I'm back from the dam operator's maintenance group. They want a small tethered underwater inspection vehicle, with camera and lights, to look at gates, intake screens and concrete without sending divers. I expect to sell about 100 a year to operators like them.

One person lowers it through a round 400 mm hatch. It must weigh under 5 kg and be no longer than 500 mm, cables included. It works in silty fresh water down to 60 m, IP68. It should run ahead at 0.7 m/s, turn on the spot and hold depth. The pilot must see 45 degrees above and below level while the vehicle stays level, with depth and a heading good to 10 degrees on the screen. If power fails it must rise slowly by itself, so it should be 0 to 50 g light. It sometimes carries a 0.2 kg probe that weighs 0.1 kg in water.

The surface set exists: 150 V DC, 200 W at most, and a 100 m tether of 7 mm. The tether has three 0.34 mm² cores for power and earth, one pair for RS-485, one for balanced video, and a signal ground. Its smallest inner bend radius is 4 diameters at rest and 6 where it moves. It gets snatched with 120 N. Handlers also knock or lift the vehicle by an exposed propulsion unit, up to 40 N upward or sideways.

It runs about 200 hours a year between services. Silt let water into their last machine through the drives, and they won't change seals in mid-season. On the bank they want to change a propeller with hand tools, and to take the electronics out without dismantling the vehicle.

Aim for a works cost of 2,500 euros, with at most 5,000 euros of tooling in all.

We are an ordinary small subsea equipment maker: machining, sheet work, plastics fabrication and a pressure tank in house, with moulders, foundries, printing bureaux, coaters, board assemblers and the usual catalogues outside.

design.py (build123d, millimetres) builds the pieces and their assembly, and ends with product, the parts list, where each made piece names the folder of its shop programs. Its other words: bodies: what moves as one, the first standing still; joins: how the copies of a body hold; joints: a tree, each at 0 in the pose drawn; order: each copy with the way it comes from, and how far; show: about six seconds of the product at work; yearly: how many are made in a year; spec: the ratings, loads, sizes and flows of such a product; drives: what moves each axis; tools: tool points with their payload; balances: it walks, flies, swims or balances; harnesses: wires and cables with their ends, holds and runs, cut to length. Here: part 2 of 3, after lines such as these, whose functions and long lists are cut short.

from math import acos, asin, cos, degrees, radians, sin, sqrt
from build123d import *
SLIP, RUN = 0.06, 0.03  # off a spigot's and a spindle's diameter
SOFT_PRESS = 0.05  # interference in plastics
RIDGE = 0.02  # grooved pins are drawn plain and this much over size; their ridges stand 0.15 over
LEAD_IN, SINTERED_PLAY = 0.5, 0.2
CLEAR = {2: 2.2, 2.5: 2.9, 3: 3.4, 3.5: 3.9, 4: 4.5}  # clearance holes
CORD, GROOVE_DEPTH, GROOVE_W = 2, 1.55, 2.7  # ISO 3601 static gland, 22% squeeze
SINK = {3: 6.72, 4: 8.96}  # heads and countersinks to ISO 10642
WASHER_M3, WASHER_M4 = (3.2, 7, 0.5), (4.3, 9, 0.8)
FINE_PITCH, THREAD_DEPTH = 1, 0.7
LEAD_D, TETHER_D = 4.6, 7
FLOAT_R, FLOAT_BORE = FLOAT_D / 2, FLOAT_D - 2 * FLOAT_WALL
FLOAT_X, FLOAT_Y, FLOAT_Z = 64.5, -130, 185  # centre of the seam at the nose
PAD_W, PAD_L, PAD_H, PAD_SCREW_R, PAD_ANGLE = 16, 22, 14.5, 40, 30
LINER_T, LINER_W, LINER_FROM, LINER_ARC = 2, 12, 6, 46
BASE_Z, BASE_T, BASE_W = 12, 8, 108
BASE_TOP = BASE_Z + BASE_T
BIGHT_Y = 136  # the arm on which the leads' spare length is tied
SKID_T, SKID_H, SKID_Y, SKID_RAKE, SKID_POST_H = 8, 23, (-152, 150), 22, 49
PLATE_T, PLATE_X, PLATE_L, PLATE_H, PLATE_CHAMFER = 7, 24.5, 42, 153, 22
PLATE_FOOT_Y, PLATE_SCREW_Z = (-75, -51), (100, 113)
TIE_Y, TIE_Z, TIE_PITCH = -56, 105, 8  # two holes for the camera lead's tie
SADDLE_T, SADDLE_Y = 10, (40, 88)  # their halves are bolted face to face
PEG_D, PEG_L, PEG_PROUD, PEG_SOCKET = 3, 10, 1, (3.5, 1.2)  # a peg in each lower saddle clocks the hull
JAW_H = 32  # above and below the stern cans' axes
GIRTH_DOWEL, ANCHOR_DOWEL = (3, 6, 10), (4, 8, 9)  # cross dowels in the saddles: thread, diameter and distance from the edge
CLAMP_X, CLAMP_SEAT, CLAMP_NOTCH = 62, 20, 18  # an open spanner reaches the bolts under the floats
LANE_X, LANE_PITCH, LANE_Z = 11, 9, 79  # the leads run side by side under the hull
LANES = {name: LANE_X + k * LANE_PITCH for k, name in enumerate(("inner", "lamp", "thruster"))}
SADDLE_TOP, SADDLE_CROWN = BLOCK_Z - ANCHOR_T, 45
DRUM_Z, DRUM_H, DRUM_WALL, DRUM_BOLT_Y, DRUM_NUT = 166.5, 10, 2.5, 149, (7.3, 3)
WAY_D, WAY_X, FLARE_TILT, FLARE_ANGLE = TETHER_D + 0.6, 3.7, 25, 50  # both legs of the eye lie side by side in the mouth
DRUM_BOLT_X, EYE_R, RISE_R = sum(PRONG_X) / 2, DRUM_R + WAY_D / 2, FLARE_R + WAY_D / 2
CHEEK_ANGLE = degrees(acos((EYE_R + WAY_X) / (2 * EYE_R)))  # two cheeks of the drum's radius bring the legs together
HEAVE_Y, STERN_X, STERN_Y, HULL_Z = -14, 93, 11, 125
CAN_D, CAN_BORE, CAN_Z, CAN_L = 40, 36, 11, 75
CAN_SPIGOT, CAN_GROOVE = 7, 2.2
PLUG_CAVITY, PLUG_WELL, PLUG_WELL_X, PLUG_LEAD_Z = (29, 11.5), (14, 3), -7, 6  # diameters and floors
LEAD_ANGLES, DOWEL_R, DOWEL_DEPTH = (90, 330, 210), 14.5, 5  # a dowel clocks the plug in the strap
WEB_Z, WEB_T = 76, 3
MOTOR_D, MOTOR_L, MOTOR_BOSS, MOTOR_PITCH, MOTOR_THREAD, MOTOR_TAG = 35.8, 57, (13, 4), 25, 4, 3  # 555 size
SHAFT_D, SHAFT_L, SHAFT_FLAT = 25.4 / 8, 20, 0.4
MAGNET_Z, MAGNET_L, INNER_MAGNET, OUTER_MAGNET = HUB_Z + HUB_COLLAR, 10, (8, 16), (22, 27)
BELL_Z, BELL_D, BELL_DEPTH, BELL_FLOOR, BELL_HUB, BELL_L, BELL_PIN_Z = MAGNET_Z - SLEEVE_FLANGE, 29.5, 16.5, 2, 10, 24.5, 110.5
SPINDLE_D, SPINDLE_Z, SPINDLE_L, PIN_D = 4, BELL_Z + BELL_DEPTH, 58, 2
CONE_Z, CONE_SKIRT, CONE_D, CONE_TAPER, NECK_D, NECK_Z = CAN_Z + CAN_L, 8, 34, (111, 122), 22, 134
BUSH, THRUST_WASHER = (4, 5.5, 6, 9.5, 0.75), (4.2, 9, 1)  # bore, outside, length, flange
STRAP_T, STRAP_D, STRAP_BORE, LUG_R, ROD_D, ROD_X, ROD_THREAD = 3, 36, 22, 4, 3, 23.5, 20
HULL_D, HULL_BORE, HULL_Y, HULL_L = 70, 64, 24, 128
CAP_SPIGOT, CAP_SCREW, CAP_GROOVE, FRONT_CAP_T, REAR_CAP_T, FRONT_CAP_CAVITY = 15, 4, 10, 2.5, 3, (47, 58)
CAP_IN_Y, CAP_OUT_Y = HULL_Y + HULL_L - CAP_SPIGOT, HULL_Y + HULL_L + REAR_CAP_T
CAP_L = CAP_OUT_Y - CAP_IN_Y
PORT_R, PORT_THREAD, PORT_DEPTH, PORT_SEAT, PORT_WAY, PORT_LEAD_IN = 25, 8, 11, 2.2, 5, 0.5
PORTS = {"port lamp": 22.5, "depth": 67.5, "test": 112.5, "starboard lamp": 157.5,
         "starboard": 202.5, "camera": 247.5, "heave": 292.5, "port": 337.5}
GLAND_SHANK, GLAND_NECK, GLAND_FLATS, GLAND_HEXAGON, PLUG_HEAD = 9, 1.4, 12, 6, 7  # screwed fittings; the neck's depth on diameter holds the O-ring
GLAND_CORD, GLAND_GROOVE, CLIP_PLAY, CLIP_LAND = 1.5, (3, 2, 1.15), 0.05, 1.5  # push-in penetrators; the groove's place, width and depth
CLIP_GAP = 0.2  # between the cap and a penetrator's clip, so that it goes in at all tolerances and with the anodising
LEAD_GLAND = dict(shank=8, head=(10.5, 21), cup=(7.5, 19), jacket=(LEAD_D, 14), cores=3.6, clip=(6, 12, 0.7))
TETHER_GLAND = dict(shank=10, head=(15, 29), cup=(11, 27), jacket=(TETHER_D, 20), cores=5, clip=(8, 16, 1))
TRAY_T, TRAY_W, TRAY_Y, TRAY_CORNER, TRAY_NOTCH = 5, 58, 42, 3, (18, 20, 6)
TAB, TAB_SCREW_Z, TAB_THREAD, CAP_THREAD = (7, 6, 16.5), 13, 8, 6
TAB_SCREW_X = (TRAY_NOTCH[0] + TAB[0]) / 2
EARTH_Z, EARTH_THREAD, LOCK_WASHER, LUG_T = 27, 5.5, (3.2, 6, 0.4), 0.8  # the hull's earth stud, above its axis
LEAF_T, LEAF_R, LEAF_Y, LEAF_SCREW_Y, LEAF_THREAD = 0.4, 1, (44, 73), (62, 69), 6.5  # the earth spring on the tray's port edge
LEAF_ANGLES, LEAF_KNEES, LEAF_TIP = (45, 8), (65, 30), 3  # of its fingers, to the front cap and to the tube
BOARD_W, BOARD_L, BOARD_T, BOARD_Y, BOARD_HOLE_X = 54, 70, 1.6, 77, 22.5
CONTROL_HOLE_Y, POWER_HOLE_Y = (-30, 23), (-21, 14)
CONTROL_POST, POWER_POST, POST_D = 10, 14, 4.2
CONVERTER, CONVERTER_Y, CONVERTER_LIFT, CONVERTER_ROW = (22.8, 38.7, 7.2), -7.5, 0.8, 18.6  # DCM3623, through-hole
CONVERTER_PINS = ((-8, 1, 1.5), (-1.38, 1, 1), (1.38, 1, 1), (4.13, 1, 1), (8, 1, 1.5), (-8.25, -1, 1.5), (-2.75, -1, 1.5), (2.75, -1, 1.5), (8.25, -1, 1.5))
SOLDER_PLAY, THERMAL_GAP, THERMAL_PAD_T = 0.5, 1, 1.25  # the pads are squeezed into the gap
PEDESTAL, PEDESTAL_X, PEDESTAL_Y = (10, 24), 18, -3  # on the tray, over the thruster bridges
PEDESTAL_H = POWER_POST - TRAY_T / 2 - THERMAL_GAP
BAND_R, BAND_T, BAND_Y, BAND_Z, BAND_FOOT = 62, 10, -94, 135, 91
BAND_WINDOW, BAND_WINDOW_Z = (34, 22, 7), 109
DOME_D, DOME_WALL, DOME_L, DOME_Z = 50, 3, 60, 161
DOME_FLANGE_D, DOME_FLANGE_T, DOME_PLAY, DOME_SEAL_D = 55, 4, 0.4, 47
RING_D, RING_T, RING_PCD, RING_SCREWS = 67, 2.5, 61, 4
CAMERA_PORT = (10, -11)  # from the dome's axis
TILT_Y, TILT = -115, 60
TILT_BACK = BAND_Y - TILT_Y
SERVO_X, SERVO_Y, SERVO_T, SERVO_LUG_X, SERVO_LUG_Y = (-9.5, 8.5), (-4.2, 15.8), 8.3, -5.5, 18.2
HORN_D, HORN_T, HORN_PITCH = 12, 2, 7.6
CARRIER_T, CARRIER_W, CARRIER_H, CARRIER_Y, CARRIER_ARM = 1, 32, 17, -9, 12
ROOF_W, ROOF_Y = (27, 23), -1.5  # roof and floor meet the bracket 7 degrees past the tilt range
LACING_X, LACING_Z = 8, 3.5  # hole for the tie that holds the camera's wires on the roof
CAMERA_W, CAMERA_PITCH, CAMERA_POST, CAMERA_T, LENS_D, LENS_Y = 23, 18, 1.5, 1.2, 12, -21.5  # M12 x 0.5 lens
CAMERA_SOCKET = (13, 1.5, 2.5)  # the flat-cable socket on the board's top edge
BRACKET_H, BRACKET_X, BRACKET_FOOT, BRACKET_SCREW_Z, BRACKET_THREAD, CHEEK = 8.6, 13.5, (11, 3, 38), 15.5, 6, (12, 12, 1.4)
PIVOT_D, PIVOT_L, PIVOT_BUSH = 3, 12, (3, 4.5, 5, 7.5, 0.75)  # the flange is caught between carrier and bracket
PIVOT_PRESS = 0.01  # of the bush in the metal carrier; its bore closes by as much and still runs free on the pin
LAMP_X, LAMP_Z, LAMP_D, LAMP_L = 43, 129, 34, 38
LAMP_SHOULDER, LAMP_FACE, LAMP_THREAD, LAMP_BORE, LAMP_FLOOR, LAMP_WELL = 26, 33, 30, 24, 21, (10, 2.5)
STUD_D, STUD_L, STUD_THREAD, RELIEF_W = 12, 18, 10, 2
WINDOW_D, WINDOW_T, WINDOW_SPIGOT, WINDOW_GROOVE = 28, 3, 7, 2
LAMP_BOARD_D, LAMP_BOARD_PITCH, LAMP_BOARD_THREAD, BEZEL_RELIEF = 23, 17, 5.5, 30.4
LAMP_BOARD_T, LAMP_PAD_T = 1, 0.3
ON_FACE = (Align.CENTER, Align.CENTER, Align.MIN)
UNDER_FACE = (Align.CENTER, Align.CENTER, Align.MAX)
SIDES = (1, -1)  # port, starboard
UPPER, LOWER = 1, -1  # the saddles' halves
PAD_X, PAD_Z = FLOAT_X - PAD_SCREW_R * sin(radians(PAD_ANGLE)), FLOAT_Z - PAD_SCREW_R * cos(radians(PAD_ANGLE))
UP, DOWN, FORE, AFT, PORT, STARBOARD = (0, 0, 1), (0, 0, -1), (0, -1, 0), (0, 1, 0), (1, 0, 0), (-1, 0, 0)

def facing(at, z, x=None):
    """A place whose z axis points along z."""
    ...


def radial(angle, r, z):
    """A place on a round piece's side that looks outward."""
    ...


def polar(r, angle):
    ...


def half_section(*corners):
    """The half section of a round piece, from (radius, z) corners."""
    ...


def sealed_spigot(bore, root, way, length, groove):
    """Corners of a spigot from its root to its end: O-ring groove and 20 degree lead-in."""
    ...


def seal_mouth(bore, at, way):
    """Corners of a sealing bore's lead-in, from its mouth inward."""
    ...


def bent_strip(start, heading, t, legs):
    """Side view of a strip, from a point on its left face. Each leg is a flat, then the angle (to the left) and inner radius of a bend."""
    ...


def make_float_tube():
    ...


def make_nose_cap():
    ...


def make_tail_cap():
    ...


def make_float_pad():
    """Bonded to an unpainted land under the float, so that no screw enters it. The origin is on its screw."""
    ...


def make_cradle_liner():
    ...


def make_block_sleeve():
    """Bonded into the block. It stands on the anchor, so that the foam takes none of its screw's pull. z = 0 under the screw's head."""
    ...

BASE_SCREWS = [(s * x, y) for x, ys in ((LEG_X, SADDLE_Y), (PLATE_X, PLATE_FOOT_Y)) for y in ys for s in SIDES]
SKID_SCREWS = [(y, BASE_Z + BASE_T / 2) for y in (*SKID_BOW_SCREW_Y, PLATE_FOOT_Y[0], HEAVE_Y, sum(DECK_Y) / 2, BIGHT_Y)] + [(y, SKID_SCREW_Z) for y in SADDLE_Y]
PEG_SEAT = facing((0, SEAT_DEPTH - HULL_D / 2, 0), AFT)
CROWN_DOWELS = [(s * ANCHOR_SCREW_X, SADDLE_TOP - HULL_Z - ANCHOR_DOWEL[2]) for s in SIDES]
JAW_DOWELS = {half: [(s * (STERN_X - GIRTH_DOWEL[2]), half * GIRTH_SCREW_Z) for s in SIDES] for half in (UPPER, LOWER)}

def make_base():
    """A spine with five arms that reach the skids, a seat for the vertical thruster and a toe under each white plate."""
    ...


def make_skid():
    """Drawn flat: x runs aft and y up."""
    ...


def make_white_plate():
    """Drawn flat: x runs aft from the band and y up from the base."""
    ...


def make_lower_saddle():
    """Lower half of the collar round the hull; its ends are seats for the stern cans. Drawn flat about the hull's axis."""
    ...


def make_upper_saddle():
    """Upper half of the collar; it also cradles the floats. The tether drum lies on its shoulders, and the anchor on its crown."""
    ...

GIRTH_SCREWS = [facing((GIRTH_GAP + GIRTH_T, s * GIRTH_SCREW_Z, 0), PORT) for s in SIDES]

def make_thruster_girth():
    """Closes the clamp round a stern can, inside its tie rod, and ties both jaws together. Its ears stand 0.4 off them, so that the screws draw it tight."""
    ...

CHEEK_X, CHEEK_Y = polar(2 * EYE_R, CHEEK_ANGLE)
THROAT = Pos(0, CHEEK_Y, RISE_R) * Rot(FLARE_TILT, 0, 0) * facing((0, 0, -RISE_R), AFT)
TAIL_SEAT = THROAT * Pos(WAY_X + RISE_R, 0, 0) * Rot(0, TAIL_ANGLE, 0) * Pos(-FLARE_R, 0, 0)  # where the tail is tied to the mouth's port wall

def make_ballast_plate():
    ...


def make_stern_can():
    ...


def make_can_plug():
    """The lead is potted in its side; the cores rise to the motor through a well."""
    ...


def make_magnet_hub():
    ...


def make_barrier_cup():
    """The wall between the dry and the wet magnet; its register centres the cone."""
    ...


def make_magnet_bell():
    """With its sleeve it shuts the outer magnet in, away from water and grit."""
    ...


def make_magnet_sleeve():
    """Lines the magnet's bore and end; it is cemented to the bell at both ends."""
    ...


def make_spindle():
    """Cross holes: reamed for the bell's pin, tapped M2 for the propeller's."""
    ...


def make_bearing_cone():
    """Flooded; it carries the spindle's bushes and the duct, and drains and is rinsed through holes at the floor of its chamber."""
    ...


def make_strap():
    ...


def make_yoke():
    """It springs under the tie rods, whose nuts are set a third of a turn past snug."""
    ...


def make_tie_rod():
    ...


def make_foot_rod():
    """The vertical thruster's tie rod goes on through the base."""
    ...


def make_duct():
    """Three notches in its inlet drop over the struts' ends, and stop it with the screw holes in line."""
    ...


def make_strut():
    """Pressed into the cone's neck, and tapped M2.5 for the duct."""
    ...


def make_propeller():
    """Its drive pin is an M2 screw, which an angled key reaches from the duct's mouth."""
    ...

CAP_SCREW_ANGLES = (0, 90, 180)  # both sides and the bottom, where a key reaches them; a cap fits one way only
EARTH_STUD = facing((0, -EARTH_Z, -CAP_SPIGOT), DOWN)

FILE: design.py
def gland_blank(head):
    """Hexagon, neck for the O-ring and fine thread; z = 0 under the head."""
    r, neck, crown = PORT_THREAD / 2, (PORT_THREAD - GLAND_NECK) / 2, (GLAND_FLATS - 1) / 2
    with BuildPart() as blank:
        revolve(half_section((0, -GLAND_SHANK), (r - THREAD_DEPTH, -GLAND_SHANK), (r, THREAD_DEPTH - GLAND_SHANK), (r, -PORT_SEAT), (neck, -PORT_SEAT), (neck, 0),
                             (crown, 0), (crown, head - LEAD_IN), (crown - LEAD_IN, head), (0, head)), Axis.Z)
        with BuildSketch():
            RegularPolygon(GLAND_FLATS / 2, 6, major_radius=False)
        extrude(amount=GLAND_HEXAGON)
    return blank.part


def shank_grooves(gland):
    """Floor diameter and both flanks of a penetrator's grooves, for the O-ring and for the clip."""
    (at, width, depth), (clip_d, _, clip_t), clip_at = GLAND_GROOVE, gland["clip"], CAP_L + CLIP_GAP
    return (gland["shank"] - 2 * depth, -at, -at - width), (clip_d, -clip_at, -clip_at - clip_t - CLIP_PLAY)


def make_penetrator(gland):
    """Pushed into its port and held by a clip inside, so that its cable is never twisted. z = 0 under the head."""
    r, crown, top, grooves = (gland["shank"] - SLIP) / 2, gland["head"][0] / 2, gland["head"][1], shank_grooves(gland)
    end = grooves[-1][-1] - CLIP_LAND
    with BuildPart() as penetrator:
        revolve(half_section((0, top), (crown - LEAD_IN, top), (crown, top - LEAD_IN), (crown, 0), (r, 0),
                             *[corner for d, near, far in grooves for corner in ((r, near), (d / 2, near), (d / 2, far), (r, far))],
                             (r, end + LEAD_IN), (r - LEAD_IN, end), (0, end)), Axis.Z)
        with Locations((0, 0, top)):
            CounterBoreHole(gland["cores"] / 2, gland["cup"][0] / 2, gland["cup"][1])
    return penetrator.part


def make_lead_penetrator():
    """It passes a lamp's nut and its hole in the band, so lamps and thrusters are potted, tested and changed with their leads."""
    return make_penetrator(LEAD_GLAND)


def make_tether_penetrator():
    return make_penetrator(TETHER_GLAND)


def make_pod_penetrator():
    """Screws into the band; the lead's other end is free to turn with it."""
    top, (cup_d, cup_depth) = LEAD_GLAND["head"][1], LEAD_GLAND["cup"]
    with BuildPart() as penetrator:
        add(gland_blank(top))
        with Locations((0, 0, top)):
            CounterBoreHole(LEAD_GLAND["cores"] / 2, cup_d / 2, cup_depth)
    return penetrator.part


def make_test_plug():
    """Comes out for the vacuum test, and to vent the hull before a cap is drawn."""
    return gland_blank(PLUG_HEAD)


TRAY_POSTS = {post: [(s * BOARD_HOLE_X, BOARD_Y + y) for y in ys for s in SIDES] for post, ys in ((CONTROL_POST, CONTROL_HOLE_Y), (POWER_POST, POWER_HOLE_Y))}
LEAF_SCREWS = [facing((TRAY_W / 2, y - CAP_IN_Y, 0), PORT) for y in LEAF_SCREW_Y]


def make_tray():
    """Carries both boards, and butts on the rear cap with thermal paste: 1.9 K/W to the water, 30 K at the 16 W of converter and bridges.
    The origin is the middle of the cap's inner face."""
    width, depth, corner = TRAY_NOTCH
    with BuildPart() as tray:
        with BuildSketch() as outline:
            Rectangle(TRAY_W, CAP_IN_Y - TRAY_Y, align=(Align.CENTER, Align.MAX))
            fillet(outline.vertices().group_by(Axis.Y)[0], TRAY_CORNER)
            RectangleRounded(width, 2 * depth, corner, mode=Mode.SUBTRACT)
        extrude(amount=TRAY_T / 2, both=True)
        with GridLocations(2 * TAB_SCREW_X, 0, 2, 1):
            Box(*TAB, align=(Align.CENTER, Align.MAX, Align.MAX))
        with Locations(*[(s * PEDESTAL_X, BOARD_Y + PEDESTAL_Y - CAP_IN_Y) for s in SIDES]):
            Box(*PEDESTAL, PEDESTAL_H, align=UNDER_FACE)
        with Locations(*[(x, y - CAP_IN_Y) for places in TRAY_POSTS.values() for x, y in places]):
            Hole(POST_D / 2)
        with Locations(*[facing((s * TAB_SCREW_X, 0, -TAB_SCREW_Z), AFT) for s in SIDES]):
            Hole(CLEAR[3] / 2, TAB[1])
        with Locations(*LEAF_SCREWS):
            Hole(2.5 / 2, LEAF_THREAD)
    return tray.part


def leaf_legs():
    """The earth spring from its first screw forward, and aft. Each finger is as long as brings its knee on to the cap or the bore."""
    (inboard, outboard), screw = LEAF_ANGLES, LEAF_SCREW_Y[0]
    gap = sqrt(HULL_BORE ** 2 - TRAY_T ** 2) / 2 - TRAY_W / 2 - LEAF_T
    fore = (LEAF_Y[0] - HULL_Y - LEAF_R - LEAF_T) / cos(radians(inboard))
    aft = (gap - (2 * LEAF_R + LEAF_T) * (1 - cos(radians(outboard)))) / sin(radians(outboard))
    return ([(screw - LEAF_Y[0], -inboard, LEAF_R), (fore, -LEAF_KNEES[0], LEAF_R), (LEAF_TIP, 0, 0)],
            [(LEAF_Y[1] - screw, -outboard, LEAF_R), (aft, LEAF_KNEES[1], LEAF_R), (LEAF_TIP, 0, 0)])


def make_earth_spring():
    """Bonds front cap and tube to the tray inside the seals; its fingers wipe their lands as the tray goes in, and press with 2 N. The origin is the tray's."""
    (fore, aft), y = leaf_legs(), LEAF_SCREW_Y[0] - CAP_IN_Y
    with BuildPart() as spring:
        extrude(bent_strip((TRAY_W / 2 + LEAF_T, y), -90, LEAF_T, fore), amount=TRAY_T / 2, both=True)
        extrude(bent_strip((TRAY_W / 2, y), 90, LEAF_T, aft), amount=TRAY_T / 2, both=True)
        with Locations(*LEAF_SCREWS):
            Hole(CLEAR[2.5] / 2)
    return spring.part


def make_board(hole_ys):
    with BuildPart() as board:
        Box(BOARD_W, BOARD_L, BOARD_T, align=ON_FACE)
        with Locations(*[(s * BOARD_HOLE_X, y) for y in hole_ys for s in SIDES]):
            Hole(3.2 / 2)
    return board.part


def make_control_board():
    return make_board(CONTROL_HOLE_Y)


def make_power_board():
    with BuildPart() as board:
        add(make_board(POWER_HOLE_Y))
        for x, row, d in CONVERTER_PINS:
            with Locations((x, CONVERTER_Y + row * CONVERTER_ROW)):
                Hole((d + SOLDER_PLAY) / 2)
    return board.part


# Camera pod and lamps

RING_HOLES = PolarLocations(RING_PCD / 2, RING_SCREWS, start_angle=45).locations
ISLAND_R = DOME_D / 2 - DOME_WALL - DOME_PLAY / 2
# inner radius, outer radius and depth of the rooms for the ring, the dome's flange and the O-ring
DOME_SEAT = ((ISLAND_R, (RING_D + DOME_PLAY) / 2, RING_T), (ISLAND_R, (DOME_FLANGE_D + DOME_PLAY) / 2, RING_T + DOME_FLANGE_T),
             (DOME_SEAL_D / 2, DOME_SEAL_D / 2 + GROOVE_W, RING_T + DOME_FLANGE_T + GROOVE_DEPTH))
BAND_HOLES = {d: [(s * x, z - DOME_Z) for z in heights for s in SIDES]
              for d, x, heights in ((CLEAR[4], PAD_X, [PAD_Z]), (STUD_D + 0.2, LAMP_X, [LAMP_Z]), (CLEAR[3.5], PLATE_X, PLATE_SCREW_Z))}


def make_cross_band():
    """Seat of the dome and the lamps, and front cradle of the floats. z = 0 is its front face, the origin on the dome's axis."""
    with BuildPart() as band:
        with BuildSketch():
            with Locations((0, BAND_Z - DOME_Z)):
                Circle(BAND_R)
            with Locations((0, BAND_FOOT - DOME_Z)):
                Rectangle(2 * BAND_R, BAND_R, align=(Align.CENTER, Align.MAX), mode=Mode.SUBTRACT)
            with Locations(*[(s * FLOAT_X, FLOAT_Z - DOME_Z) for s in SIDES]):
                Circle(FLOAT_R + LINER_T, mode=Mode.SUBTRACT)
            with Locations((0, BAND_WINDOW_Z - DOME_Z)):
                RectangleRounded(*BAND_WINDOW, mode=Mode.SUBTRACT)
        extrude(amount=-BAND_T)
        for inner, outer, depth in DOME_SEAT:
            with BuildSketch():
                Circle(outer)
                Circle(inner, mode=Mode.SUBTRACT)
            extrude(amount=-depth, mode=Mode.SUBTRACT)
        with Locations(*RING_HOLES):
            Hole(2.5 / 2)
        for d, places in BAND_HOLES.items():
            with Locations(*places):
                Hole(d / 2)
        with Locations(facing((*CAMERA_PORT, -BAND_T), DOWN)):
            seat = (PORT_THREAD + 1) / 2
            CounterBoreHole(PORT_THREAD / 2, seat, PORT_SEAT)
            CounterSinkHole(seat, seat + PORT_LEAD_IN, PORT_SEAT, 60)
        with GridLocations(0, 2 * BRACKET_SCREW_Z, 1, 2):
            Hole(2.5 / 2, BRACKET_THREAD)
    return band.part


def make_dome():
    r, bore, centre = DOME_D / 2, DOME_D / 2 - DOME_WALL, (0, DOME_L - DOME_D / 2)
    with BuildPart() as dome:
        with BuildSketch(Plane.XZ):
            with BuildLine():
                outside, inside = CenterArc(centre, r, 0, 90), CenterArc(centre, bore, 0, 90)
                Polyline(outside @ 0, (r, DOME_FLANGE_T), (DOME_FLANGE_D / 2, DOME_FLANGE_T), (DOME_FLANGE_D / 2, 0), (bore, 0), inside @ 0)
                Line(inside @ 1, outside @ 1)
            make_face()
        revolve(axis=Axis.Z)
    return dome.part


def make_dome_ring():
    bore = (DOME_D + DOME_PLAY) / 2
    with BuildPart() as ring:
        revolve(half_section((bore + LEAD_IN, 0), (RING_D / 2 - 0.3, 0), (RING_D / 2, 0.3), (RING_D / 2, RING_T), (bore, RING_T), (bore, LEAD_IN)), Axis.Z)
        with Locations(*RING_HOLES):
            Hole(CLEAR[2.5] / 2)
    return ring.part


def make_servo_bracket():
    """About the tilt axis: a foot on the band, a seat with two cheeks for the servo, and an arm for the pivot pin."""
    inner_x, seat_y = SERVO_X[1] + 0.2, SERVO_Y[1] + 0.2
    with BuildPart() as bracket:
        with BuildSketch():
            Polygon((SERVO_LUG_X, seat_y), (inner_x, seat_y), (inner_x, 0), (BRACKET_X, 0), (BRACKET_X, TILT_BACK), (SERVO_LUG_X, TILT_BACK), align=None)
        extrude(amount=BRACKET_H / 2, both=True)
        with Locations(facing((inner_x, 0, 0), PORT)):
            Cylinder(BRACKET_H / 2, BRACKET_X - inner_x, align=ON_FACE)
            Hole((PIVOT_D - SOFT_PRESS) / 2)
        with Locations((0, TILT_BACK, 0)):
            Box(*BRACKET_FOOT, align=(Align.CENTER, Align.MAX, Align.CENTER))
        with Locations(*[(inner_x + 1, TILT_BACK, s * (BRACKET_H + CHEEK[2]) / 2) for s in SIDES]):
            Box(*CHEEK, align=(Align.MAX, Align.MAX, Align.CENTER))
        with Locations(*[facing((0, TILT_BACK, s * BRACKET_SCREW_Z), AFT) for s in SIDES]):
            Hole(CLEAR[2.5] / 2)
        with Locations(facing((SERVO_LUG_X, SERVO_LUG_Y, 0), STARBOARD)):
            Hole(1.7 / 2, 7)
    return bracket.part


def channel(width, tip):
    """The bent section of the carrier: its plate, and two flanges that end at y = tip."""
    t = CARRIER_T
    with BuildSketch() as section:
        with Locations((0, CARRIER_Y)):
            RectangleRounded(width, CARRIER_W, 2 * t, align=(Align.CENTER, Align.MIN))
        with Locations((0, CARRIER_Y + t)):
            RectangleRounded(width - 2 * t, CARRIER_W, t, align=(Align.CENTER, Align.MIN), mode=Mode.SUBTRACT)
        with Locations((0, tip)):
            Rectangle(2 * width, CARRIER_W, align=(Align.CENTER, Align.MIN), mode=Mode.SUBTRACT)
    return section.sketch


def make_camera_carrier():
    """About the tilt axis."""
    t, root = CARRIER_T, CARRIER_Y + 2 * CARRIER_T
    with BuildPart() as carrier:
        extrude(channel(CARRIER_W, 0), amount=CARRIER_ARM / 2, both=True)
        with BuildSketch(*[Plane.YZ.offset(s * (CARRIER_W - t) / 2) for s in SIDES]):
            Circle(CARRIER_ARM / 2)
        extrude(amount=t / 2, both=True)
        extrude(Plane.ZY * channel(CARRIER_H, root), amount=ROOF_W[0] / 2, both=True)
        with BuildSketch(*[Plane.XY.offset(s * (CARRIER_H - t) / 2) for s in SIDES]):
            Polygon((-ROOF_W[0] / 2, root), (ROOF_W[0] / 2, root), (ROOF_W[1] / 2, ROOF_Y), (-ROOF_W[1] / 2, ROOF_Y), align=None)
        extrude(amount=t / 2, both=True)
        with Locations(*[facing((s * CAMERA_PITCH / 2, CARRIER_Y, 0), FORE) for s in SIDES], facing((LACING_X, CARRIER_Y, LACING_Z), FORE),
                       *[facing((-CARRIER_W / 2, 0, s * HORN_PITCH / 2), STARBOARD) for s in SIDES]):
            Hole(2.2 / 2, 2 * t)
        with Locations(facing((CARRIER_W / 2, 0, 0), PORT)):
            Hole((PIVOT_BUSH[1] - PIVOT_PRESS) / 2, 2 * t)
    return carrier.part

def make_lamp_body():
    """z = 0 on the band. Its lead is potted in the M12 x 1 stud; the bezel screws on M30 x 1."""
    r, stud, thread, bore, way = LAMP_D / 2, STUD_D / 2, LAMP_THREAD / 2, LAMP_BORE / 2, LEAD_GLAND["cores"] / 2
    relief, (cup_d, cup_depth), (well_d, well_z) = STUD_THREAD - STUD_L, LEAD_GLAND["cup"], LAMP_WELL
    with BuildPart() as body:
        revolve(half_section((cup_d / 2, -STUD_L), (stud - THREAD_DEPTH, -STUD_L), (stud, THREAD_DEPTH - STUD_L), (stud, relief),
                             (stud - THREAD_DEPTH, relief), (stud - THREAD_DEPTH, relief + RELIEF_W),
                             (stud, relief + RELIEF_W), (stud, 0), (r - 2, 0), (r, 2), (r, LAMP_SHOULDER), (thread - THREAD_DEPTH, LAMP_SHOULDER),
                             (thread - THREAD_DEPTH, LAMP_SHOULDER + RELIEF_W), (thread, LAMP_SHOULDER + RELIEF_W),
                             (thread, LAMP_FACE - THREAD_DEPTH), (thread - THREAD_DEPTH, LAMP_FACE),
                             *seal_mouth(LAMP_BORE, LAMP_FACE, -1), (bore, LAMP_FLOOR), (well_d / 2, LAMP_FLOOR), (well_d / 2, well_z),
                             (way, well_z), (way, cup_depth - STUD_L), (cup_d / 2, cup_depth - STUD_L)), Axis.Z)
        with Locations(*[(s * LAMP_BOARD_PITCH / 2, 0, LAMP_FLOOR) for s in SIDES]):
            Hole(2 / 2, LAMP_BOARD_THREAD)
    return body.part


def make_lamp_bezel():
    """z = 0 at its front face."""
    r, thread, lip, end = LAMP_D / 2, LAMP_THREAD / 2, LAMP_FACE + WINDOW_T - LAMP_L, LAMP_SHOULDER + 0.5 - LAMP_L
    with BuildPart() as bezel:
        revolve(half_section((LAMP_BORE / 2, 0), (r - 1, 0), (r, -1), (r, end), (thread, end), (thread, lip - RELIEF_W), (BEZEL_RELIEF / 2, lip - RELIEF_W),
                             (BEZEL_RELIEF / 2, lip), (LAMP_BORE / 2, lip)), Axis.Z)
    return bezel.part


def make_lamp_window():
    with BuildPart() as window:
        revolve(half_section((0, WINDOW_T), (WINDOW_D / 2 - 0.3, WINDOW_T), (WINDOW_D / 2, WINDOW_T - 0.3), (WINDOW_D / 2, 0),
                             *sealed_spigot(LAMP_BORE, 0, -1, WINDOW_SPIGOT, WINDOW_GROOVE), (0, -WINDOW_SPIGOT)), Axis.Z)
    return window.part


def lamp_disc(t):
    with BuildPart() as disc:
        Cylinder(LAMP_BOARD_D / 2, t, align=ON_FACE)
        with GridLocations(LAMP_BOARD_PITCH, 0, 2, 1):
            Hole(CLEAR[2] / 2)
    return disc.part


def make_lamp_board():
    return lamp_disc(LAMP_BOARD_T)


def make_lamp_pad():
    """Insulates the copper on the board's back, and passes its heat to the body's floor."""
    with BuildPart() as pad:
        add(lamp_disc(LAMP_PAD_T))
        Hole(LAMP_WELL[0] / 2)
    return pad.part


# Bought parts

def make_motor():
    """z = 0 on its face."""
    with BuildPart() as motor:
        Cylinder(MOTOR_D / 2, MOTOR_L, align=UNDER_FACE)
        chamfer(motor.edges().filter_by(GeomType.CIRCLE), 1)
        with Locations((0, 0, -MOTOR_L / 2)):
            Cylinder(MOTOR_BOSS[0] / 2, MOTOR_L + 2 * MOTOR_BOSS[1])
        with Locations(*[(0, s * MOTOR_PITCH / 2, -MOTOR_L) for s in SIDES]):
            Box(2.8, 0.5, MOTOR_TAG, align=UNDER_FACE)
        Hole(SHAFT_D / 2 + 0.01, MOTOR_L - 2)
        with GridLocations(MOTOR_PITCH, 0, 2, 1):
            Hole(3 / 2, MOTOR_THREAD)
    return motor.part


def make_motor_shaft():
    with BuildPart() as shaft:
        with Locations((0, 0, SHAFT_L)):
            Cylinder(SHAFT_D / 2 - 0.01, SHAFT_L + MOTOR_L - 2.1, align=UNDER_FACE)
        with Locations((SHAFT_D / 2 - SHAFT_FLAT, 0, SHAFT_L)):
            Box(SHAFT_D, SHAFT_D, 12, align=(Align.MIN, Align.CENTER, Align.MAX), mode=Mode.SUBTRACT)
    return shaft.part


def make_ring(bore, d, length, edge=0):
    """Magnets, washers and standoffs."""
    with BuildPart() as ring:
        Cylinder(d / 2, length, align=ON_FACE)
        Hole(bore / 2)
        if edge:
            chamfer(ring.edges().filter_by(GeomType.CIRCLE), edge)
    return ring.part


def make_potting(gland):
    """z = 0 at the cup's mouth. The resin runs between the bare cores; their way is drawn as one hole"""
    (d, depth), (jacket_d, jacket_l) = gland["cup"], gland["jacket"]
    with BuildPart() as resin:
        Cylinder(d / 2, depth, align=UNDER_FACE)
        CounterBoreHole(gland["cores"] / 2, jacket_d / 2, jacket_l)
    return resin.part


def make_clip(groove, d, t):
    with BuildPart() as clip:
        add(make_ring(groove, d, t))
        Box(d, 0.85 * groove, t, align=(Align.MAX, Align.CENTER, Align.MIN), mode=Mode.SUBTRACT)
    return clip.part


def make_bush(bore, d, length, flange_d, flange_t):
    """z = 0 under the flange."""
    with BuildPart() as bush:
        Cylinder(flange_d / 2, flange_t, align=ON_FACE)
        Cylinder(d / 2, length - flange_t, align=UNDER_FACE)
        Hole(bore / 2 + 0.02)
    return bush.part


def make_o_ring(bore, cord=CORD):
    with BuildPart() as ring:
        Torus((bore + cord) / 2, cord / 2)
    return ring.part


def make_spigot_seal(bore):
    """As fitted: stretched to the middle of its gland."""
    return make_o_ring(bore - GROOVE_DEPTH - CORD)


HEADS = {"ISO4762": {2: (3.8, 2), 3: (5.5, 3), 4: (7, 4)}, "ISO7380": {2.5: (4.7, 1.4), 3: (5.7, 1.65)},
         "ISO7045": {2: (4, 1.6), 3: (5.6, 2.4)}, "TAPPING": {2.2: (4.2, 1.8), 3.5: (6.6, 2.9)}}
KEYS = {"ISO4762": {2: 1.5, 3: 2.5, 4: 3}, "ISO7380": {2.5: 1.5, 3: 2}}


def make_screw(standard, d, length):
    head_d, head_h = HEADS[standard][d]
    with BuildPart() as screw:
        Cylinder(head_d / 2, head_h, align=ON_FACE)
        fillet(screw.edges().sort_by(Axis.Z)[-1], head_h * {"ISO4762": 0.1, "ISO7380": 0.85}.get(standard, 0.55))
        Cylinder(d / 2, length, align=UNDER_FACE)
        chamfer(screw.edges().sort_by(Axis.Z)[0], d * (0.35 if standard == "TAPPING" else 0.12))
        with BuildSketch(Plane.XY.offset(head_h)):
            if standard in KEYS:
                RegularPolygon(KEYS[standard][d] / 2, 6, major_radius=False)
            else:
                Rectangle(1.1 * d, d / 4)
                Rectangle(d / 4, 1.1 * d)
        extrude(amount=-0.6 * head_h, mode=Mode.SUBTRACT)
    return screw.part


def make_sunk_screw(d, length, key):
    """ISO 10642; z = 0 on its head."""
    with BuildPart() as screw:
        revolve(half_section((0, 0), (SINK[d] / 2, 0), (d / 2, (d - SINK[d]) / 2), (d / 2, 0.1 * d - length), (0.4 * d, -length), (0, -length)), Axis.Z)
        with BuildSketch():
            RegularPolygon(key / 2, 6, major_radius=False)
        extrude(amount=-0.44 * d, mode=Mode.SUBTRACT)
    return screw.part


def make_bolt(d, flats, head, length):
    with BuildPart() as bolt:
        with BuildSketch():
            RegularPolygon(flats / 2, 6, major_radius=False)
        extrude(amount=head)
        Cylinder(d / 2, length, align=UNDER_FACE)
        chamfer(bolt.edges().sort_by(Axis.Z)[0], 0.12 * d)
    return bolt.part


def make_set_screw(d, length):
    with BuildPart() as screw:
        Cylinder(d / 2, length, align=UNDER_FACE)
        chamfer(screw.edges().sort_by(Axis.Z)[0], 0.12 * d)
        with BuildSketch():
            RegularPolygon(d / 4, 6, major_radius=False)
        extrude(amount=-d / 2, mode=Mode.SUBTRACT)
    return screw.part


def make_nut(d, flats, height, collar=0):
    with BuildPart() as nut:
        with BuildSketch():
            RegularPolygon(flats / 2, 6, major_radius=False)
        extrude(amount=height)
        if collar:
            Cylinder(0.46 * flats, height + collar, align=ON_FACE)
            fillet(nut.edges().sort_by(Axis.Z)[-1], collar / 3)
        Hole(d / 2)
    return nut.part


def make_pin(d, length):
    with BuildPart() as pin:
        Cylinder(d / 2, length, align=ON_FACE)
        chamfer(pin.edges().filter_by(GeomType.CIRCLE), d / 10)
    return pin.part


def make_cross_dowel(thread_d, d):
    """It lies across a saddle, along z, and is tapped along x."""
    with BuildPart() as dowel:
        Cylinder((d - SLIP) / 2, SADDLE_T)
        chamfer(dowel.edges().filter_by(GeomType.CIRCLE), 0.3)
        with Locations(radial(0, 0, 0)):
            Hole(thread_d / 2)
        with Locations((0, 0, SADDLE_T / 2)):
            Box(d, 1, 1, align=UNDER_FACE, mode=Mode.SUBTRACT)
    return dowel.part


def make_servo():
    """About the tilt axis; its forward lug is cut off."""
    with BuildPart() as servo:
        with Locations((SERVO_X[0], SERVO_Y[0], 0)):
            Box(SERVO_X[1] - SERVO_X[0], SERVO_Y[1] - SERVO_Y[0], SERVO_T, align=(Align.MIN, Align.MIN, Align.CENTER))
        fillet(servo.edges().filter_by(Axis.X).group_by(Axis.Y)[0], 1)
        with Locations((SERVO_LUG_X, SERVO_Y[1], 0)):
            Box(1, 4.6, SERVO_T, align=(Align.MAX, Align.MIN, Align.CENTER))
        with Locations(facing((SERVO_X[0], 0, 0), STARBOARD)):
            Cylinder(4, 2, align=ON_FACE)
            Hole(2.03, 4)
        with Locations(facing((SERVO_LUG_X, SERVO_LUG_Y, 0), STARBOARD)):
            Hole(2.3 / 2)
    return servo.part


def make_servo_horn():
    with BuildPart() as horn:
        with Locations(facing((-CARRIER_W / 2 + CARRIER_T, 0, 0), PORT)):
            Cylinder(HORN_D / 2, HORN_T, align=ON_FACE)
            Cylinder(2, 9.4, align=ON_FACE)
            with GridLocations(0, HORN_PITCH, 1, 2):
                Hole(2 / 2)
    return horn.part


def make_camera():
    """z = 0 on the carrier, the lens along +z."""
    face, front = CAMERA_POST + CAMERA_T, CARRIER_Y - LENS_Y
    with BuildPart() as camera:
        with BuildSketch(Plane.XY.offset(CAMERA_POST)):
            RectangleRounded(CAMERA_W, CAMERA_W, 2)
        extrude(amount=CAMERA_T)
        with Locations((0, 0, face)):
            Box(LENS_D + 1, LENS_D + 1, 2.5, align=ON_FACE)
            with GridLocations(7, CAMERA_W - 4, 3, 2):
                Box(4.5, 2.5, 1, align=ON_FACE)
        with Locations((0, CAMERA_W / 2, face)):
            Box(*CAMERA_SOCKET, align=(Align.CENTER, Align.MAX, Align.MIN))
        revolve(half_section((0, face), (LENS_D / 2, face), (LENS_D / 2, front - 2.5), (LENS_D / 2 - 1.5, front), (3, front), (2.5, front - 0.8), (0, front - 0.8)), Axis.Z)
        with GridLocations(CAMERA_PITCH, 0, 2, 1):
            Cylinder(2, CAMERA_POST, align=ON_FACE)
            Hole(2 / 2)
    return camera.part


def make_depth_sensor():
    with BuildPart() as sensor:
        add(make_test_plug())
        with Locations((0, 0, PLUG_HEAD)):
            Hole(3.5 / 2, 2)
    return sensor.part


def make_converter():
    """z = 0 on the back of the power board, on which its pins seat with their shoulders."""
    with BuildPart() as converter:
        with Locations((0, 0, -CONVERTER_LIFT)):
            Box(*CONVERTER, align=UNDER_FACE)
        for x, row, d in CONVERTER_PINS:
            with Locations((x, row * CONVERTER_ROW, -CONVERTER_LIFT)):
                Box(d + 2 * SOLDER_PLAY, 0.4, CONVERTER_LIFT, align=ON_FACE)
                Box(d, 0.4, CONVERTER_LIFT + BOARD_T + 1, align=ON_FACE)
    return converter.part


def make_slab(x, y, z):
    """Thermal pads and leak probe."""
    with BuildPart() as slab:
        Box(x, y, z, align=ON_FACE)
    return slab.part


# Places

THRUSTERS = [Pos(0, HEAVE_Y, BASE_TOP + STRAP_T), *[facing((s * STERN_X, STERN_Y, HULL_Z), AFT, STARBOARD) for s in SIDES]]
THRUSTER_NAMES = ("heave", "port", "starboard")
CANS = [t * Rot(0, 0, turn) for t, turn in zip(THRUSTERS, LEAD_ANGLES)]  # each turned so that its lead points to its lane
FLOATS = [facing((s * FLOAT_X, FLOAT_Y, FLOAT_Z), AFT, (s, 0, 0)) for s in SIDES]
# forward face of each pad, and the face and side from which its screw comes
PAD_STATIONS = [(BAND_Y + BAND_T, BAND_Y, FORE), (SADDLE_Y[1] - SADDLE_T / 2 - PAD_L, SADDLE_Y[1] + SADDLE_T / 2, AFT)]
BAND = facing((0, BAND_Y, DOME_Z), FORE)
TILT_AXIS = Pos(0, TILT_Y, DOME_Z)
LAMPS = [facing((s * LAMP_X, BAND_Y, LAMP_Z), FORE) for s in SIDES]
HULL = facing((0, HULL_Y, HULL_Z), AFT)
CAPS = [facing((0, HULL_Y, HULL_Z), FORE, STARBOARD), HULL * Pos(0, 0, HULL_L)]
CONTROL_Z, POWER_Z = HULL_Z - TRAY_T / 2 + CONTROL_POST, HULL_Z + TRAY_T / 2 - POWER_POST
POWER_BOARD = facing((0, BOARD_Y, POWER_Z), DOWN, STARBOARD)
SADDLES = [facing((0, y, HULL_Z), FORE) for y in SADDLE_Y]
GIRTHS = [facing((s * STERN_X, y, HULL_Z), FORE, (s, 0, 0)) for s in SIDES for y in SADDLE_Y]
ANCHOR, DRUM, TRAY = Pos(0, 0, SADDLE_TOP), Pos(0, SADDLE_Y[1], DRUM_Z), Pos(0, CAP_IN_Y, HULL_Z)
TRAY_SCREWS = [TRAY * facing((s * TAB_SCREW_X, -TAB[1], -TAB_SCREW_Z), FORE) for s in SIDES]
LEADS = (*THRUSTER_NAMES, "port lamp", "starboard lamp", "camera")
LEAK_PROBE = facing((0, CAP_IN_Y, HULL_Z - 28), FORE)


def hull_port(name):
    """On the rear cap's outer face; its x axis points away from the hull's axis."""
    return CAPS[1] * Rot(0, 0, -PORTS[name]) * Pos(PORT_R, 0, REAR_CAP_T)


GLANDS = [hull_port(name) for name in LEADS]
POD_PORT, TETHER_PORT = facing((CAMERA_PORT[0], BAND_Y + BAND_T, DOME_Z + CAMERA_PORT[1]), AFT), facing((0, CAP_OUT_Y, HULL_Z), AFT, UP)
# The mouths of the potting cups: can plugs, rear cap, camera pod, lamps
CUPS = [*[c * radial(0, CAN_D / 2, PLUG_LEAD_Z) for c in CANS], *[g * Pos(0, 0, LEAD_GLAND["head"][1]) for g in (*GLANDS, POD_PORT)],
        *[lamp * facing((0, 0, -STUD_L), DOWN) for lamp in LAMPS]]
TETHER_CUP = TETHER_PORT * Pos(0, 0, TETHER_GLAND["head"][1])
GLAND_SEAL, GLAND_CLIP = Pos(0, 0, -GLAND_GROOVE[0] - GLAND_GROOVE[1] / 2), facing((0, 0, -CAP_L - CLIP_GAP), DOWN)
HULL_SCREWS = [c * radial(a, HULL_D / 2, -CAP_SCREW) for c in CAPS for a in CAP_SCREW_ANGLES]
CAN_SEAL_Z = (CAN_Z + CAN_GROOVE + GROOVE_W / 2, CONE_Z - CAN_GROOVE - GROOVE_W / 2)


def point_of(place, x=0, y=0, z=0):
    return list((place * Pos(x, y, z)).position)


def way_of(place, local=UP):
    return [round(v, 4) for v in (place * Pos(local)).position - place.position]


# Wiring
# 150 V DC, 1.5 A: from the console, whose latching stop switch cuts it and so every drive; tether to power board J1, 2 A fuse.
# Earth: tether to the stud in the rear cap, for the console's insulation monitor; the tray, on serrated washers, and its spring bond tube and front cap, all inside the seals.
# 24 V, 8 A: converter; three H-bridges limited to 2.4 A feed the motors by their leads (J2 to J4); the link takes 0.4 A to the control board, 1 A fuse.
#   A brake resistor on the power board holds this rail under 32 V while the motors slow down.
#   The controller holds the three motors together to 6 A, and the vertical thruster to 5 N.
# 24 V, 0.2 A: dimmer on the control board, lamp leads (J5, J6).
# 5 V, 1 A: control board; servo and camera by the camera lead (J3), which also brings the video back.
# 3.3 V, 0.6 A: control board; controller, compass, gyro, depth sensor (J4) and leak probe (power board J5).
# RS-485 and video: control board J2, two twisted pairs and a signal ground of the tether; a TVS array guards the bus, and a line driver balances the video.

def passing(copy, place, z=0):
    return {"by": copy, "at": point_of(place, z=z), "along": way_of(place)}


def potted(copy, cup, gland=LEAD_GLAND):
    """Where a jacket ends in its resin, and where the resin holds it at the cup's mouth."""
    return ({"on": copy, "by": "strip", "at": point_of(cup, z=-gland["jacket"][1]), "along": way_of(cup), "after": copy},
            passing(copy, cup, -1) | {"after": copy})


def handed(side, way):
    """Lengths, points and holds of a run, for the port or the starboard side."""
    return [[side * step[0], *step[1:]] if isinstance(step, tuple) else step for step in way]


JACKET_IN = LEAD_GLAND["jacket"][1] - 1  # from the hold to the jacket's end
PLUGGED, DRESSED = "Board screw-4", "Girth screw-8"  # the steps after which the plugs go in, and the leads are pressed into their slots and tied
# Each lead hangs from the rear cap in a bight down to the base. Untied, and out of the aft saddle, it lets the cap draw 135 mm; the tray is out at 110, its spring at 128.
BIGHTS = {"inner": 190, "thruster": 190, "lamp": 212}


def lead(name, socket, lane, side, unit, far, kind, cores):
    """What all six leads share: from a board through the rear cap, round the bight, up to the aft saddle, and into the cup numbered far.
    It is potted into its unit and its penetrator on the bench, and comes off with them: the contacts leave their housing, and the penetrator its clip."""
    near, x, size = LEADS.index(name) + len(CANS) + 1, side * LANES[lane], kind.split()[0].rpartition("x")[2] + " mm2"
    (hull, gland), (far_end, cup) = (potted(f"Lead potting-{k}", CUPS[k - 1]) for k in (near, far))
    return {"name": f"{name} lead", "after": unit,
            "ends": {"board": {"board": socket[0], "ref": socket[1], "fitted_in_place": True, "keyed": "numbered sleeve", "after": PLUGGED}, "hull": hull, "far": far_end},
            "holds": {"gland": gland, "cup": cup, "saddle 2": slot(2, lane, side),
                      "base": {"tie": "Base-1", "at": [x, BIGHT_Y, BASE_TOP + LEAD_D / 2 + 0.1], "along": FORE, "after": DRESSED}},
            "runs": [["board", *socket[2:], "hull"], ["hull", JACKET_IN, "gland", BIGHTS[lane], "base", 84, "saddle 2"], ["cup", JACKET_IN, "far"]],
            "wires": [[net, f"board.{pin}", f"hull.{pin}", f"{size} {colour}", amps] for pin, (net, colour, amps) in enumerate(cores, 1)],
            "cables": [{"kind": kind, "d": LEAD_D, "from": "hull", "to": "far",
                        "cores": [[net, str(pin), str(pin), colour, amps] for pin, (net, colour, amps) in enumerate(cores, 1)]}]}


def slot(n, lane, side):
    return passing(f"Lower saddle-{n}", facing((side * LANES[lane], SADDLE_Y[n - 1], LANE_Z), FORE)) | {"after": DRESSED}


UNDER_HULL = ["saddle 2", SADDLE_Y[1] - SADDLE_Y[0], "saddle 1"]


def extended(harness, ends, holds, runs, wires):
    return {**harness, "ends": harness["ends"] | ends, "holds": harness["holds"] | holds, "runs": harness["runs"] + runs, "wires": harness["wires"] + wires}


def thruster_lead(k, lane, side, way):
    name, can = THRUSTER_NAMES[k - 1], CANS[k - 1]
    cores = [(f"{name.upper()}_A", "red", 1.5), (f"{name.upper()}_B", "black", 1.5)]
    tags = {f"tag {pin}": {"on": f"Motor-{k}", "by": "solder", "at": point_of(can, y=s * MOTOR_PITCH / 2, z=WEB_Z - MOTOR_L - MOTOR_TAG),
                           "out": way_of(can, (0.9, -0.3 * s, -0.1)), "after": f"Motor screw-{2 * k}"} for pin, s in enumerate(SIDES, 1)}
    holds = {"fork": {"at": point_of(can, PLUG_WELL_X + PLUG_WELL[0] / 2 - 1, 0, PLUG_LEAD_Z), "along": way_of(can, STARBOARD)},
             **({"saddle 1": slot(1, lane, side)} if "saddle 1" in way else {})}
    # Each core takes three quarters of a turn round the plug's cavity, so that the plug stands 50 mm off the can while the tags are soldered
    slack = [["fork", 72, point_of(can, -7, -s, 6.5), *[point_of(can, *polar(11.5, s * a), z + 0.8 * s) for a, z in ((215, 13), (270, 13), (320, 13.5), (10, 15))], tag]
             for tag, s in zip(tags, SIDES)]
    return extended(lead(name, ("Power board-1", f"J{k + 1}", 51), lane, side, f"Can plug-{k}", k, "2x0.34 PUR cable", cores), tags, holds,
                    [[*handed(side, way), "cup"], ["far", 7, "fork"], *slack],
                    [[net, f"far.{pin}", f"tag {pin}.1", f"0.34 mm2 {colour}", amps] for pin, (net, colour, amps) in enumerate(cores, 1)])


def lamp_lead(k, name):
    cores, lamp, side = [("+24V", "red", 0.1), ("LAMP", "blue", 0.1)], LAMPS[k - 1], SIDES[k - 1]
    spare = [point_of(lamp, *polar(3.3, 90 * n), LAMP_FLOOR - 13 + n) for n in range(9)]  # lets the board come out
    return extended(lead(name, ("Control board-1", f"J{k + 4}", 50), "lamp", side, f"Lamp body-{k}", k + 10, "2x0.14 PUR cable", cores),
                    {"lamp": {"board": f"Lamp board-{k}", "ref": "J1", "out": AFT}}, {"saddle 1": slot(1, "lamp", side)},
                    [[*UNDER_HULL, 134, "cup"], ["far", 61, point_of(lamp, z=LAMP_WELL[1] + 2), *spare, "lamp"]],
                    [[net, f"far.{pin}", f"lamp.{pin}", f"0.14 mm2 {colour}", amps] for pin, (net, colour, amps) in enumerate(cores, 1)])


def camera_lead():
    cores = [("+5V", "red", 0.3), ("GND", "brown", 0.3), ("SERVO", "yellow", 0.01), ("+5V", "pink", 0.1), ("VIDEO", "white", 0.01), ("GND", "blue", 0.1)]
    ends = {"servo": {"on": "Servo-1", "by": "lead", "at": point_of(TILT_AXIS, -6, 12.5, -SERVO_T / 2), "out": DOWN, "row": PORT, "pitch": 0.9, "after": "@tilt unit"},
            "camera": {"on": "Camera-1", "by": "solder", "at": point_of(TILT_AXIS, 0, CARRIER_Y - CAMERA_POST, 10.2), "out": AFT, "row": PORT, "pitch": 1, "after": "@tilt unit"}}
    holds = {"saddle 1": slot(1, "inner", -1),
             "plate": {"tie": "White plate-2", "at": [(PLATE_T + LEAD_D) / 2 + 0.1 - PLATE_X, TIE_Y, TIE_Z], "along": UP, "after": "@camera pod"},
             "roof": {"tie": "Camera carrier-1", "at": point_of(TILT_AXIS, LACING_X, -4.5, CARRIER_H / 2 + 1.4), "along": PORT, "after": "@tilt unit"}}
    socket = ("Control board-1", "J3", 73, [-9, 121, 134], [-6, 124, 125], [-6, 125, 112], [-9, 130, 103], point_of(hull_port("camera"), z=-CAP_L))
    loop = [point_of(TILT_AXIS, *p) for p in ((16, 12, -6), (18, 9, 2), (16, 1, 9))]
    fork = {"at": point_of(POD_PORT, z=-BAND_T), "along": FORE}
    return extended(lead("camera", socket, "inner", -1, "Pod penetrator-1", 10, "6x0.14 twisted pair PUR cable", cores), ends, holds | {"fork": fork},
                    [[*UNDER_HULL, 123, [-21, 10, 78], [-30, -16, 77], [-21, -40, 81], "plate", 72, [-4, -48, 136], "cup"], ["far", 17, "fork"],
                     ["fork", 24, "servo"], {"via": ["fork", 44, *loop, "roof"], "cover": "red sleeve"}, ["roof", 11, "camera"]],
                    [[net, f"far.{pin + 1}", f"{('servo', 'camera')[pin // 3]}.{pin % 3 + 1}", f"AWG32 silicone {colour}", amps] for pin, (net, colour, amps) in enumerate(cores)])


def eye_leg(side):
    """Points of one leg of the tether's eye, from the bell mouth's throat along its cheek and round the drum."""
    cheek = [(CHEEK_X - x, CHEEK_Y - y) for x, y in (polar(EYE_R, CHEEK_ANGLE * k / 3) for k in range(4))]
    turn = [polar(EYE_R, angle) for angle in range(35, -90, -25)]
    return [point_of(DRUM * THROAT, side * WAY_X), *[point_of(DRUM, side * x, y) for x, y in cheek + turn]]


def tether():
    cores = [("+150V", "power.1", "red", "0.34 mm2", 1.5), ("RETURN", "power.3", "black", "0.34 mm2", 1.5), ("PE", "earth.1", "green-yellow", "0.34 mm2", 0),
             ("BUS_A", "data.1", "violet", "0.14 mm2", 0.05), ("BUS_B", "data.2", "orange", "0.14 mm2", 0.05), ("GND", "data.3", "grey", "0.14 mm2", 0.01),
             ("VIDEO_P", "data.4", "white", "0.14 mm2", 0.01), ("VIDEO_N", "data.5", "blue", "0.14 mm2", 0.01)]
    hull, gland = potted("Tether potting-1", TETHER_CUP, TETHER_GLAND)
    # The slack loop lets the rear cap draw out; it passes the edge of the port jet, inboard and above
    slack = [[8, 206, 125], [34, 218, 128], [68, 214, 138], [90, 204, 160], [80, 199, 184], [48, 201, 191]]
    free = [[-4, 180, 188], [-5, 185, 212], [-10, 164, 238], [-27, 122, 258], [-47, 97, 264], [-71, 79, 263], [-105, 64, 258], [-140, 55, 252], [-176, 52, 247], [-208, 63, 244]]
    ties = {name: {"tie": "Tether drum-1", "at": point_of(DRUM * place), "along": way_of(DRUM * place)}
            for name, place in (("tail tie", TAIL_SEAT * facing((-WAY_D / 2, 0, 0), DOWN)), ("drum tie", facing((0, -EYE_R, 0), STARBOARD)))}
    cup_depth, jacket_l = TETHER_GLAND["cup"][1], TETHER_GLAND["jacket"][1]
    return {"name": "tether", "after": "Tether drum-1",
            "ends": {"power": {"board": "Power board-1", "ref": "J1", "fitted_in_place": True, "after": PLUGGED},
                     "data": {"board": "Control board-1", "ref": "J2", "fitted_in_place": True, "after": PLUGGED},
                     "earth": {"on": "Lock washer-1", "by": "ring M3", "at": point_of(CAPS[1] * EARTH_STUD, z=LOCK_WASHER[2]), "out": DOWN, "row": FORE, "after": "Lock washer-1"},
                     "hull": hull, "reel": {"by": "open", "at": [-226, 81, 243], "out": [0.5, -0.85, 0.1]}},
            "holds": {"fork": {"at": point_of(TETHER_PORT, z=-CAP_L - 3), "along": FORE}, "resin": gland | {"at": point_of(TETHER_CUP, z=1 - cup_depth)},
                      "gland": gland, **ties},
            "runs": [{"via": ["power", 30, "fork"], "cover": "sleeve"}, ["data", 25, "fork"], ["earth", 44, [3, 125, 139], [6, 117, 131], [2, 120, 125], "fork"],
                     {"via": ["fork", 24, "resin"], "cover": "sleeve"}, ["resin", cup_depth - jacket_l - 1, "hull"],
                     ["hull", jacket_l - 1, "gland", 222, *slack, "tail tie", 167.5, *eye_leg(1), "drum tie", 457, *eye_leg(-1)[::-1], *free, "reel"]],
            "wires": [[net, pin, f"hull.{k}", f"{size} {colour}", amps] for k, (net, pin, colour, size, amps) in enumerate(cores, 1)],
            # The tether has three 0.34 mm2 cores for 300 V, two twisted pairs and a single core of 0.14; its aramid is splayed in the resin
            "cables": [{"kind": "8x0.14 yellow water-blocked PUR cable with aramid strength member", "d": TETHER_D, "from": "hull", "to": "reel",
                        "cores": [[net, str(k), str(k), f"{colour} {size}", amps] for k, (net, _, colour, size, amps) in enumerate(cores, 1)]}]}


def sensor_lead(name, copy, socket, at, cores):
    return {"name": name, "after": PLUGGED,
            "ends": {"board": {"board": socket[0], "ref": socket[1], "fitted_in_place": True}, "sensor": {"on": copy, "by": "lead", "at": at, "out": FORE, "row": PORT, "pitch": 0.9}},
            "runs": [["board", socket[2], "sensor"]],
            "wires": [[net, f"board.{pin}", f"sensor.{pin}", f"AWG28 {colour}", 0.01] for pin, (net, colour) in enumerate(cores, 1)]}


LINK = {"+24V>AUX": "red", "LEAK": "white", "STARBOARD_FWD": "green", "STARBOARD_REV": "blue", "HEAVE_FWD": "yellow",
        "HEAVE_REV": "orange", "CURRENT": "grey", "PORT_FWD": "violet", "PORT_REV": "brown", "GND": "black"}
HARNESSES = [
    tether(), camera_lead(), lamp_lead(1, "port lamp"), lamp_lead(2, "starboard lamp"),
    thruster_lead(1, "inner", 1, ["saddle 2", 104]),
    *[thruster_lead(k, "thruster", side, [*UNDER_HULL, 78, (36, 19, 85), (56, 14, 102)]) for k, side in enumerate(SIDES, 2)],
    sensor_lead("depth sensor lead", "Depth sensor-1", ("Control board-1", "J4", 40), point_of(hull_port("depth"), z=-GLAND_SHANK),
                [("+3V3", "red"), ("SCL", "green"), ("SDA", "white"), ("GND", "black")]),
    sensor_lead("leak probe lead", "Leak probe-1", ("Power board-1", "J5", 29), point_of(LEAK_PROBE, z=3), [("LEAK", "white"), ("GND", "black")]),
    {"name": "board link", "after": PLUGGED, "runs": [["control", 36, "power"]],
     "ends": {name: {"board": f"{name.title()} board-1", "ref": ref, "keyed": "numbered sleeve"} for name, ref in (("control", "J1"), ("power", "J6"))},
     "wires": [[net, f"control.{pin}", f"power.{len(LINK) + 1 - pin}", f"AWG28 {colour}", 0.4 if pin in (1, len(LINK)) else 0.01] for pin, (net, colour) in enumerate(LINK.items(), 1)]},
]


if __name__ == "__main__":
    float_tube, nose_cap, tail_cap, float_pad, liner = make_float_tube(), make_nose_cap(), make_tail_cap(), make_float_pad(), make_cradle_liner()
    skid, white_plate, lower_saddle, upper_saddle, ballast = make_skid(), make_white_plate(), make_lower_saddle(), make_upper_saddle(), make_ballast_plate()
    stern_can, plug, hub, cup, bell, spindle = make_stern_can(), make_can_plug(), make_magnet_hub(), make_barrier_cup(), make_magnet_bell(), make_spindle()
    cone, strap, yoke, tie_rod, foot_rod = make_bearing_cone(), make_strap(), make_yoke(), make_tie_rod(), make_foot_rod()
    sleeve, duct, strut, propeller, penetrator = make_magnet_sleeve(), make_duct(), make_strut(), make_propeller(), make_lead_penetrator()
    lamp_body, bezel, window, lamp_board = make_lamp_body(), make_lamp_bezel(), make_lamp_window(), make_lamp_board()
    motor, motor_shaft, bush, thrust_washer = make_motor(), make_motor_shaft(), make_bush(*BUSH), make_ring(*THRUST_WASHER)

    inner_magnet, outer_magnet = make_ring(*INNER_MAGNET, MAGNET_L, 0.4), make_ring(*OUTER_MAGNET, MAGNET_L, 0.4)
    can_seal, hull_seal, window_seal = make_spigot_seal(CAN_BORE), make_spigot_seal(HULL_BORE), make_spigot_seal(LAMP_BORE)
    lead_seal, port_seal, lead_clip, potting = make_o_ring(5.5, GLAND_CORD), make_o_ring(6.5, GLAND_CORD), make_clip(*LEAD_GLAND["clip"]), make_potting(LEAD_GLAND)
    drive_pin, dowel, peg, set_screw = make_pin(PIN_D + RIDGE, BELL_HUB), make_pin(PIN_D + RIDGE, 8), make_pin(PEG_D, PEG_L), make_set_screw(3, 6)
    frame_screw, cap_screw, clamp_bolt = make_screw("TAPPING", 3.5, 19), make_screw("ISO4762", 4, 20), make_bolt(4, 7, 2.8, 60)
    block_screw, ballast_bolt, board_screw = make_screw("ISO7045", 3, 35), make_screw("ISO4762", 4, 30), make_screw("ISO7045", 3, 6)
    propeller_screw, ring_screw, strut_screw = make_screw("ISO4762", 2, 8), make_screw("ISO7380", 2.5, 8), make_screw("ISO7380", 2.5, 6)
    motor_screw, anchor_screw = make_sunk_screw(3, 6, 2), make_sunk_screw(4, 20, 2.5)
    hull_screw, tray_screw, lock_washer = make_screw("ISO7380", 3, 8), make_screw("ISO7380", 3, 12), make_ring(*LOCK_WASHER)
    camera_screw, lamp_screw = make_screw("ISO7045", 2, 3), make_screw("ISO7045", 2, 6)
    nut_m3, lock_nut_m3, lock_nut_m4, lamp_nut = make_nut(3, 5.5, 2.4), make_nut(3, 5.5, 2.4, 1.6), make_nut(4, 7, 3.2, 1.8), make_nut(STUD_D, 18, 6)
    washer_m3, washer_m4 = make_ring(*WASHER_M3), make_ring(*WASHER_M4)
    girth, girth_screw, block_sleeve, lamp_pad = make_thruster_girth(), make_screw("ISO4762", 3, 16), make_block_sleeve(), make_lamp_pad()
    girth_dowel, anchor_dowel = make_cross_dowel(*GIRTH_DOWEL[:2]), make_cross_dowel(*ANCHOR_DOWEL[:2])
    control_post, power_post, bridge_pad = make_ring(3, POST_D, CONTROL_POST), make_ring(3, POST_D, POWER_POST), make_slab(*PEDESTAL, THERMAL_PAD_T)

    assembly = Compound(children=[
        Pos(0, 0, BASE_Z) * make_base(),  # Base-1
        *[facing((s * (BASE_W + SKID_T) / 2 - SKID_T / 2, 0, 0), PORT) * skid for s in SIDES],  # Skid
        *[facing((s * PLATE_X, BAND_Y + BAND_T, BASE_TOP), PORT) * white_plate for s in SIDES],  # White plate
        *[place * lower_saddle for place in SADDLES],  # Lower saddle
        *[place * upper_saddle for place in SADDLES],  # Upper saddle
        *[place * PEG_SEAT * Pos(0, 0, PEG_PROUD - PEG_L) * peg for place in SADDLES],  # Hull peg
        *[g * girth for g in GIRTHS],  # Thruster girth
        *[g * place * girth_screw for g in GIRTHS for place in GIRTH_SCREWS],  # Girth screw
        *[place * Pos(at) * girth_dowel for half in (LOWER, UPPER) for place in SADDLES for at in JAW_DOWELS[half]],  # Girth dowel
        *[place * Pos(at) * Rot(0, 0, 90) * anchor_dowel for place in SADDLES for at in CROWN_DOWELS],  # Anchor dowel
        *[facing((x, y, BASE_Z), DOWN) * frame_screw for x, y in BASE_SCREWS],  # Frame screw
        *[facing((s * (BASE_W / 2 + SKID_T), y, z), (s, 0, 0)) * frame_screw for s in SIDES for y, z in SKID_SCREWS],  # Frame screw
        *[facing((s * PLATE_X, BAND_Y, z), FORE) * frame_screw for s in SIDES for z in PLATE_SCREW_Z],  # Frame screw
        *[Pos(s * CLAMP_X, y, HULL_Z + z) * washer_m4 for z in (CLAMP_SEAT, -JAW_H - WASHER_M4[2]) for y in SADDLE_Y for s in SIDES],  # Washer M4
        *[Pos(s * CLAMP_X, y, HULL_Z + CLAMP_SEAT + WASHER_M4[2]) * clamp_bolt for y in SADDLE_Y for s in SIDES],  # Clamp bolt
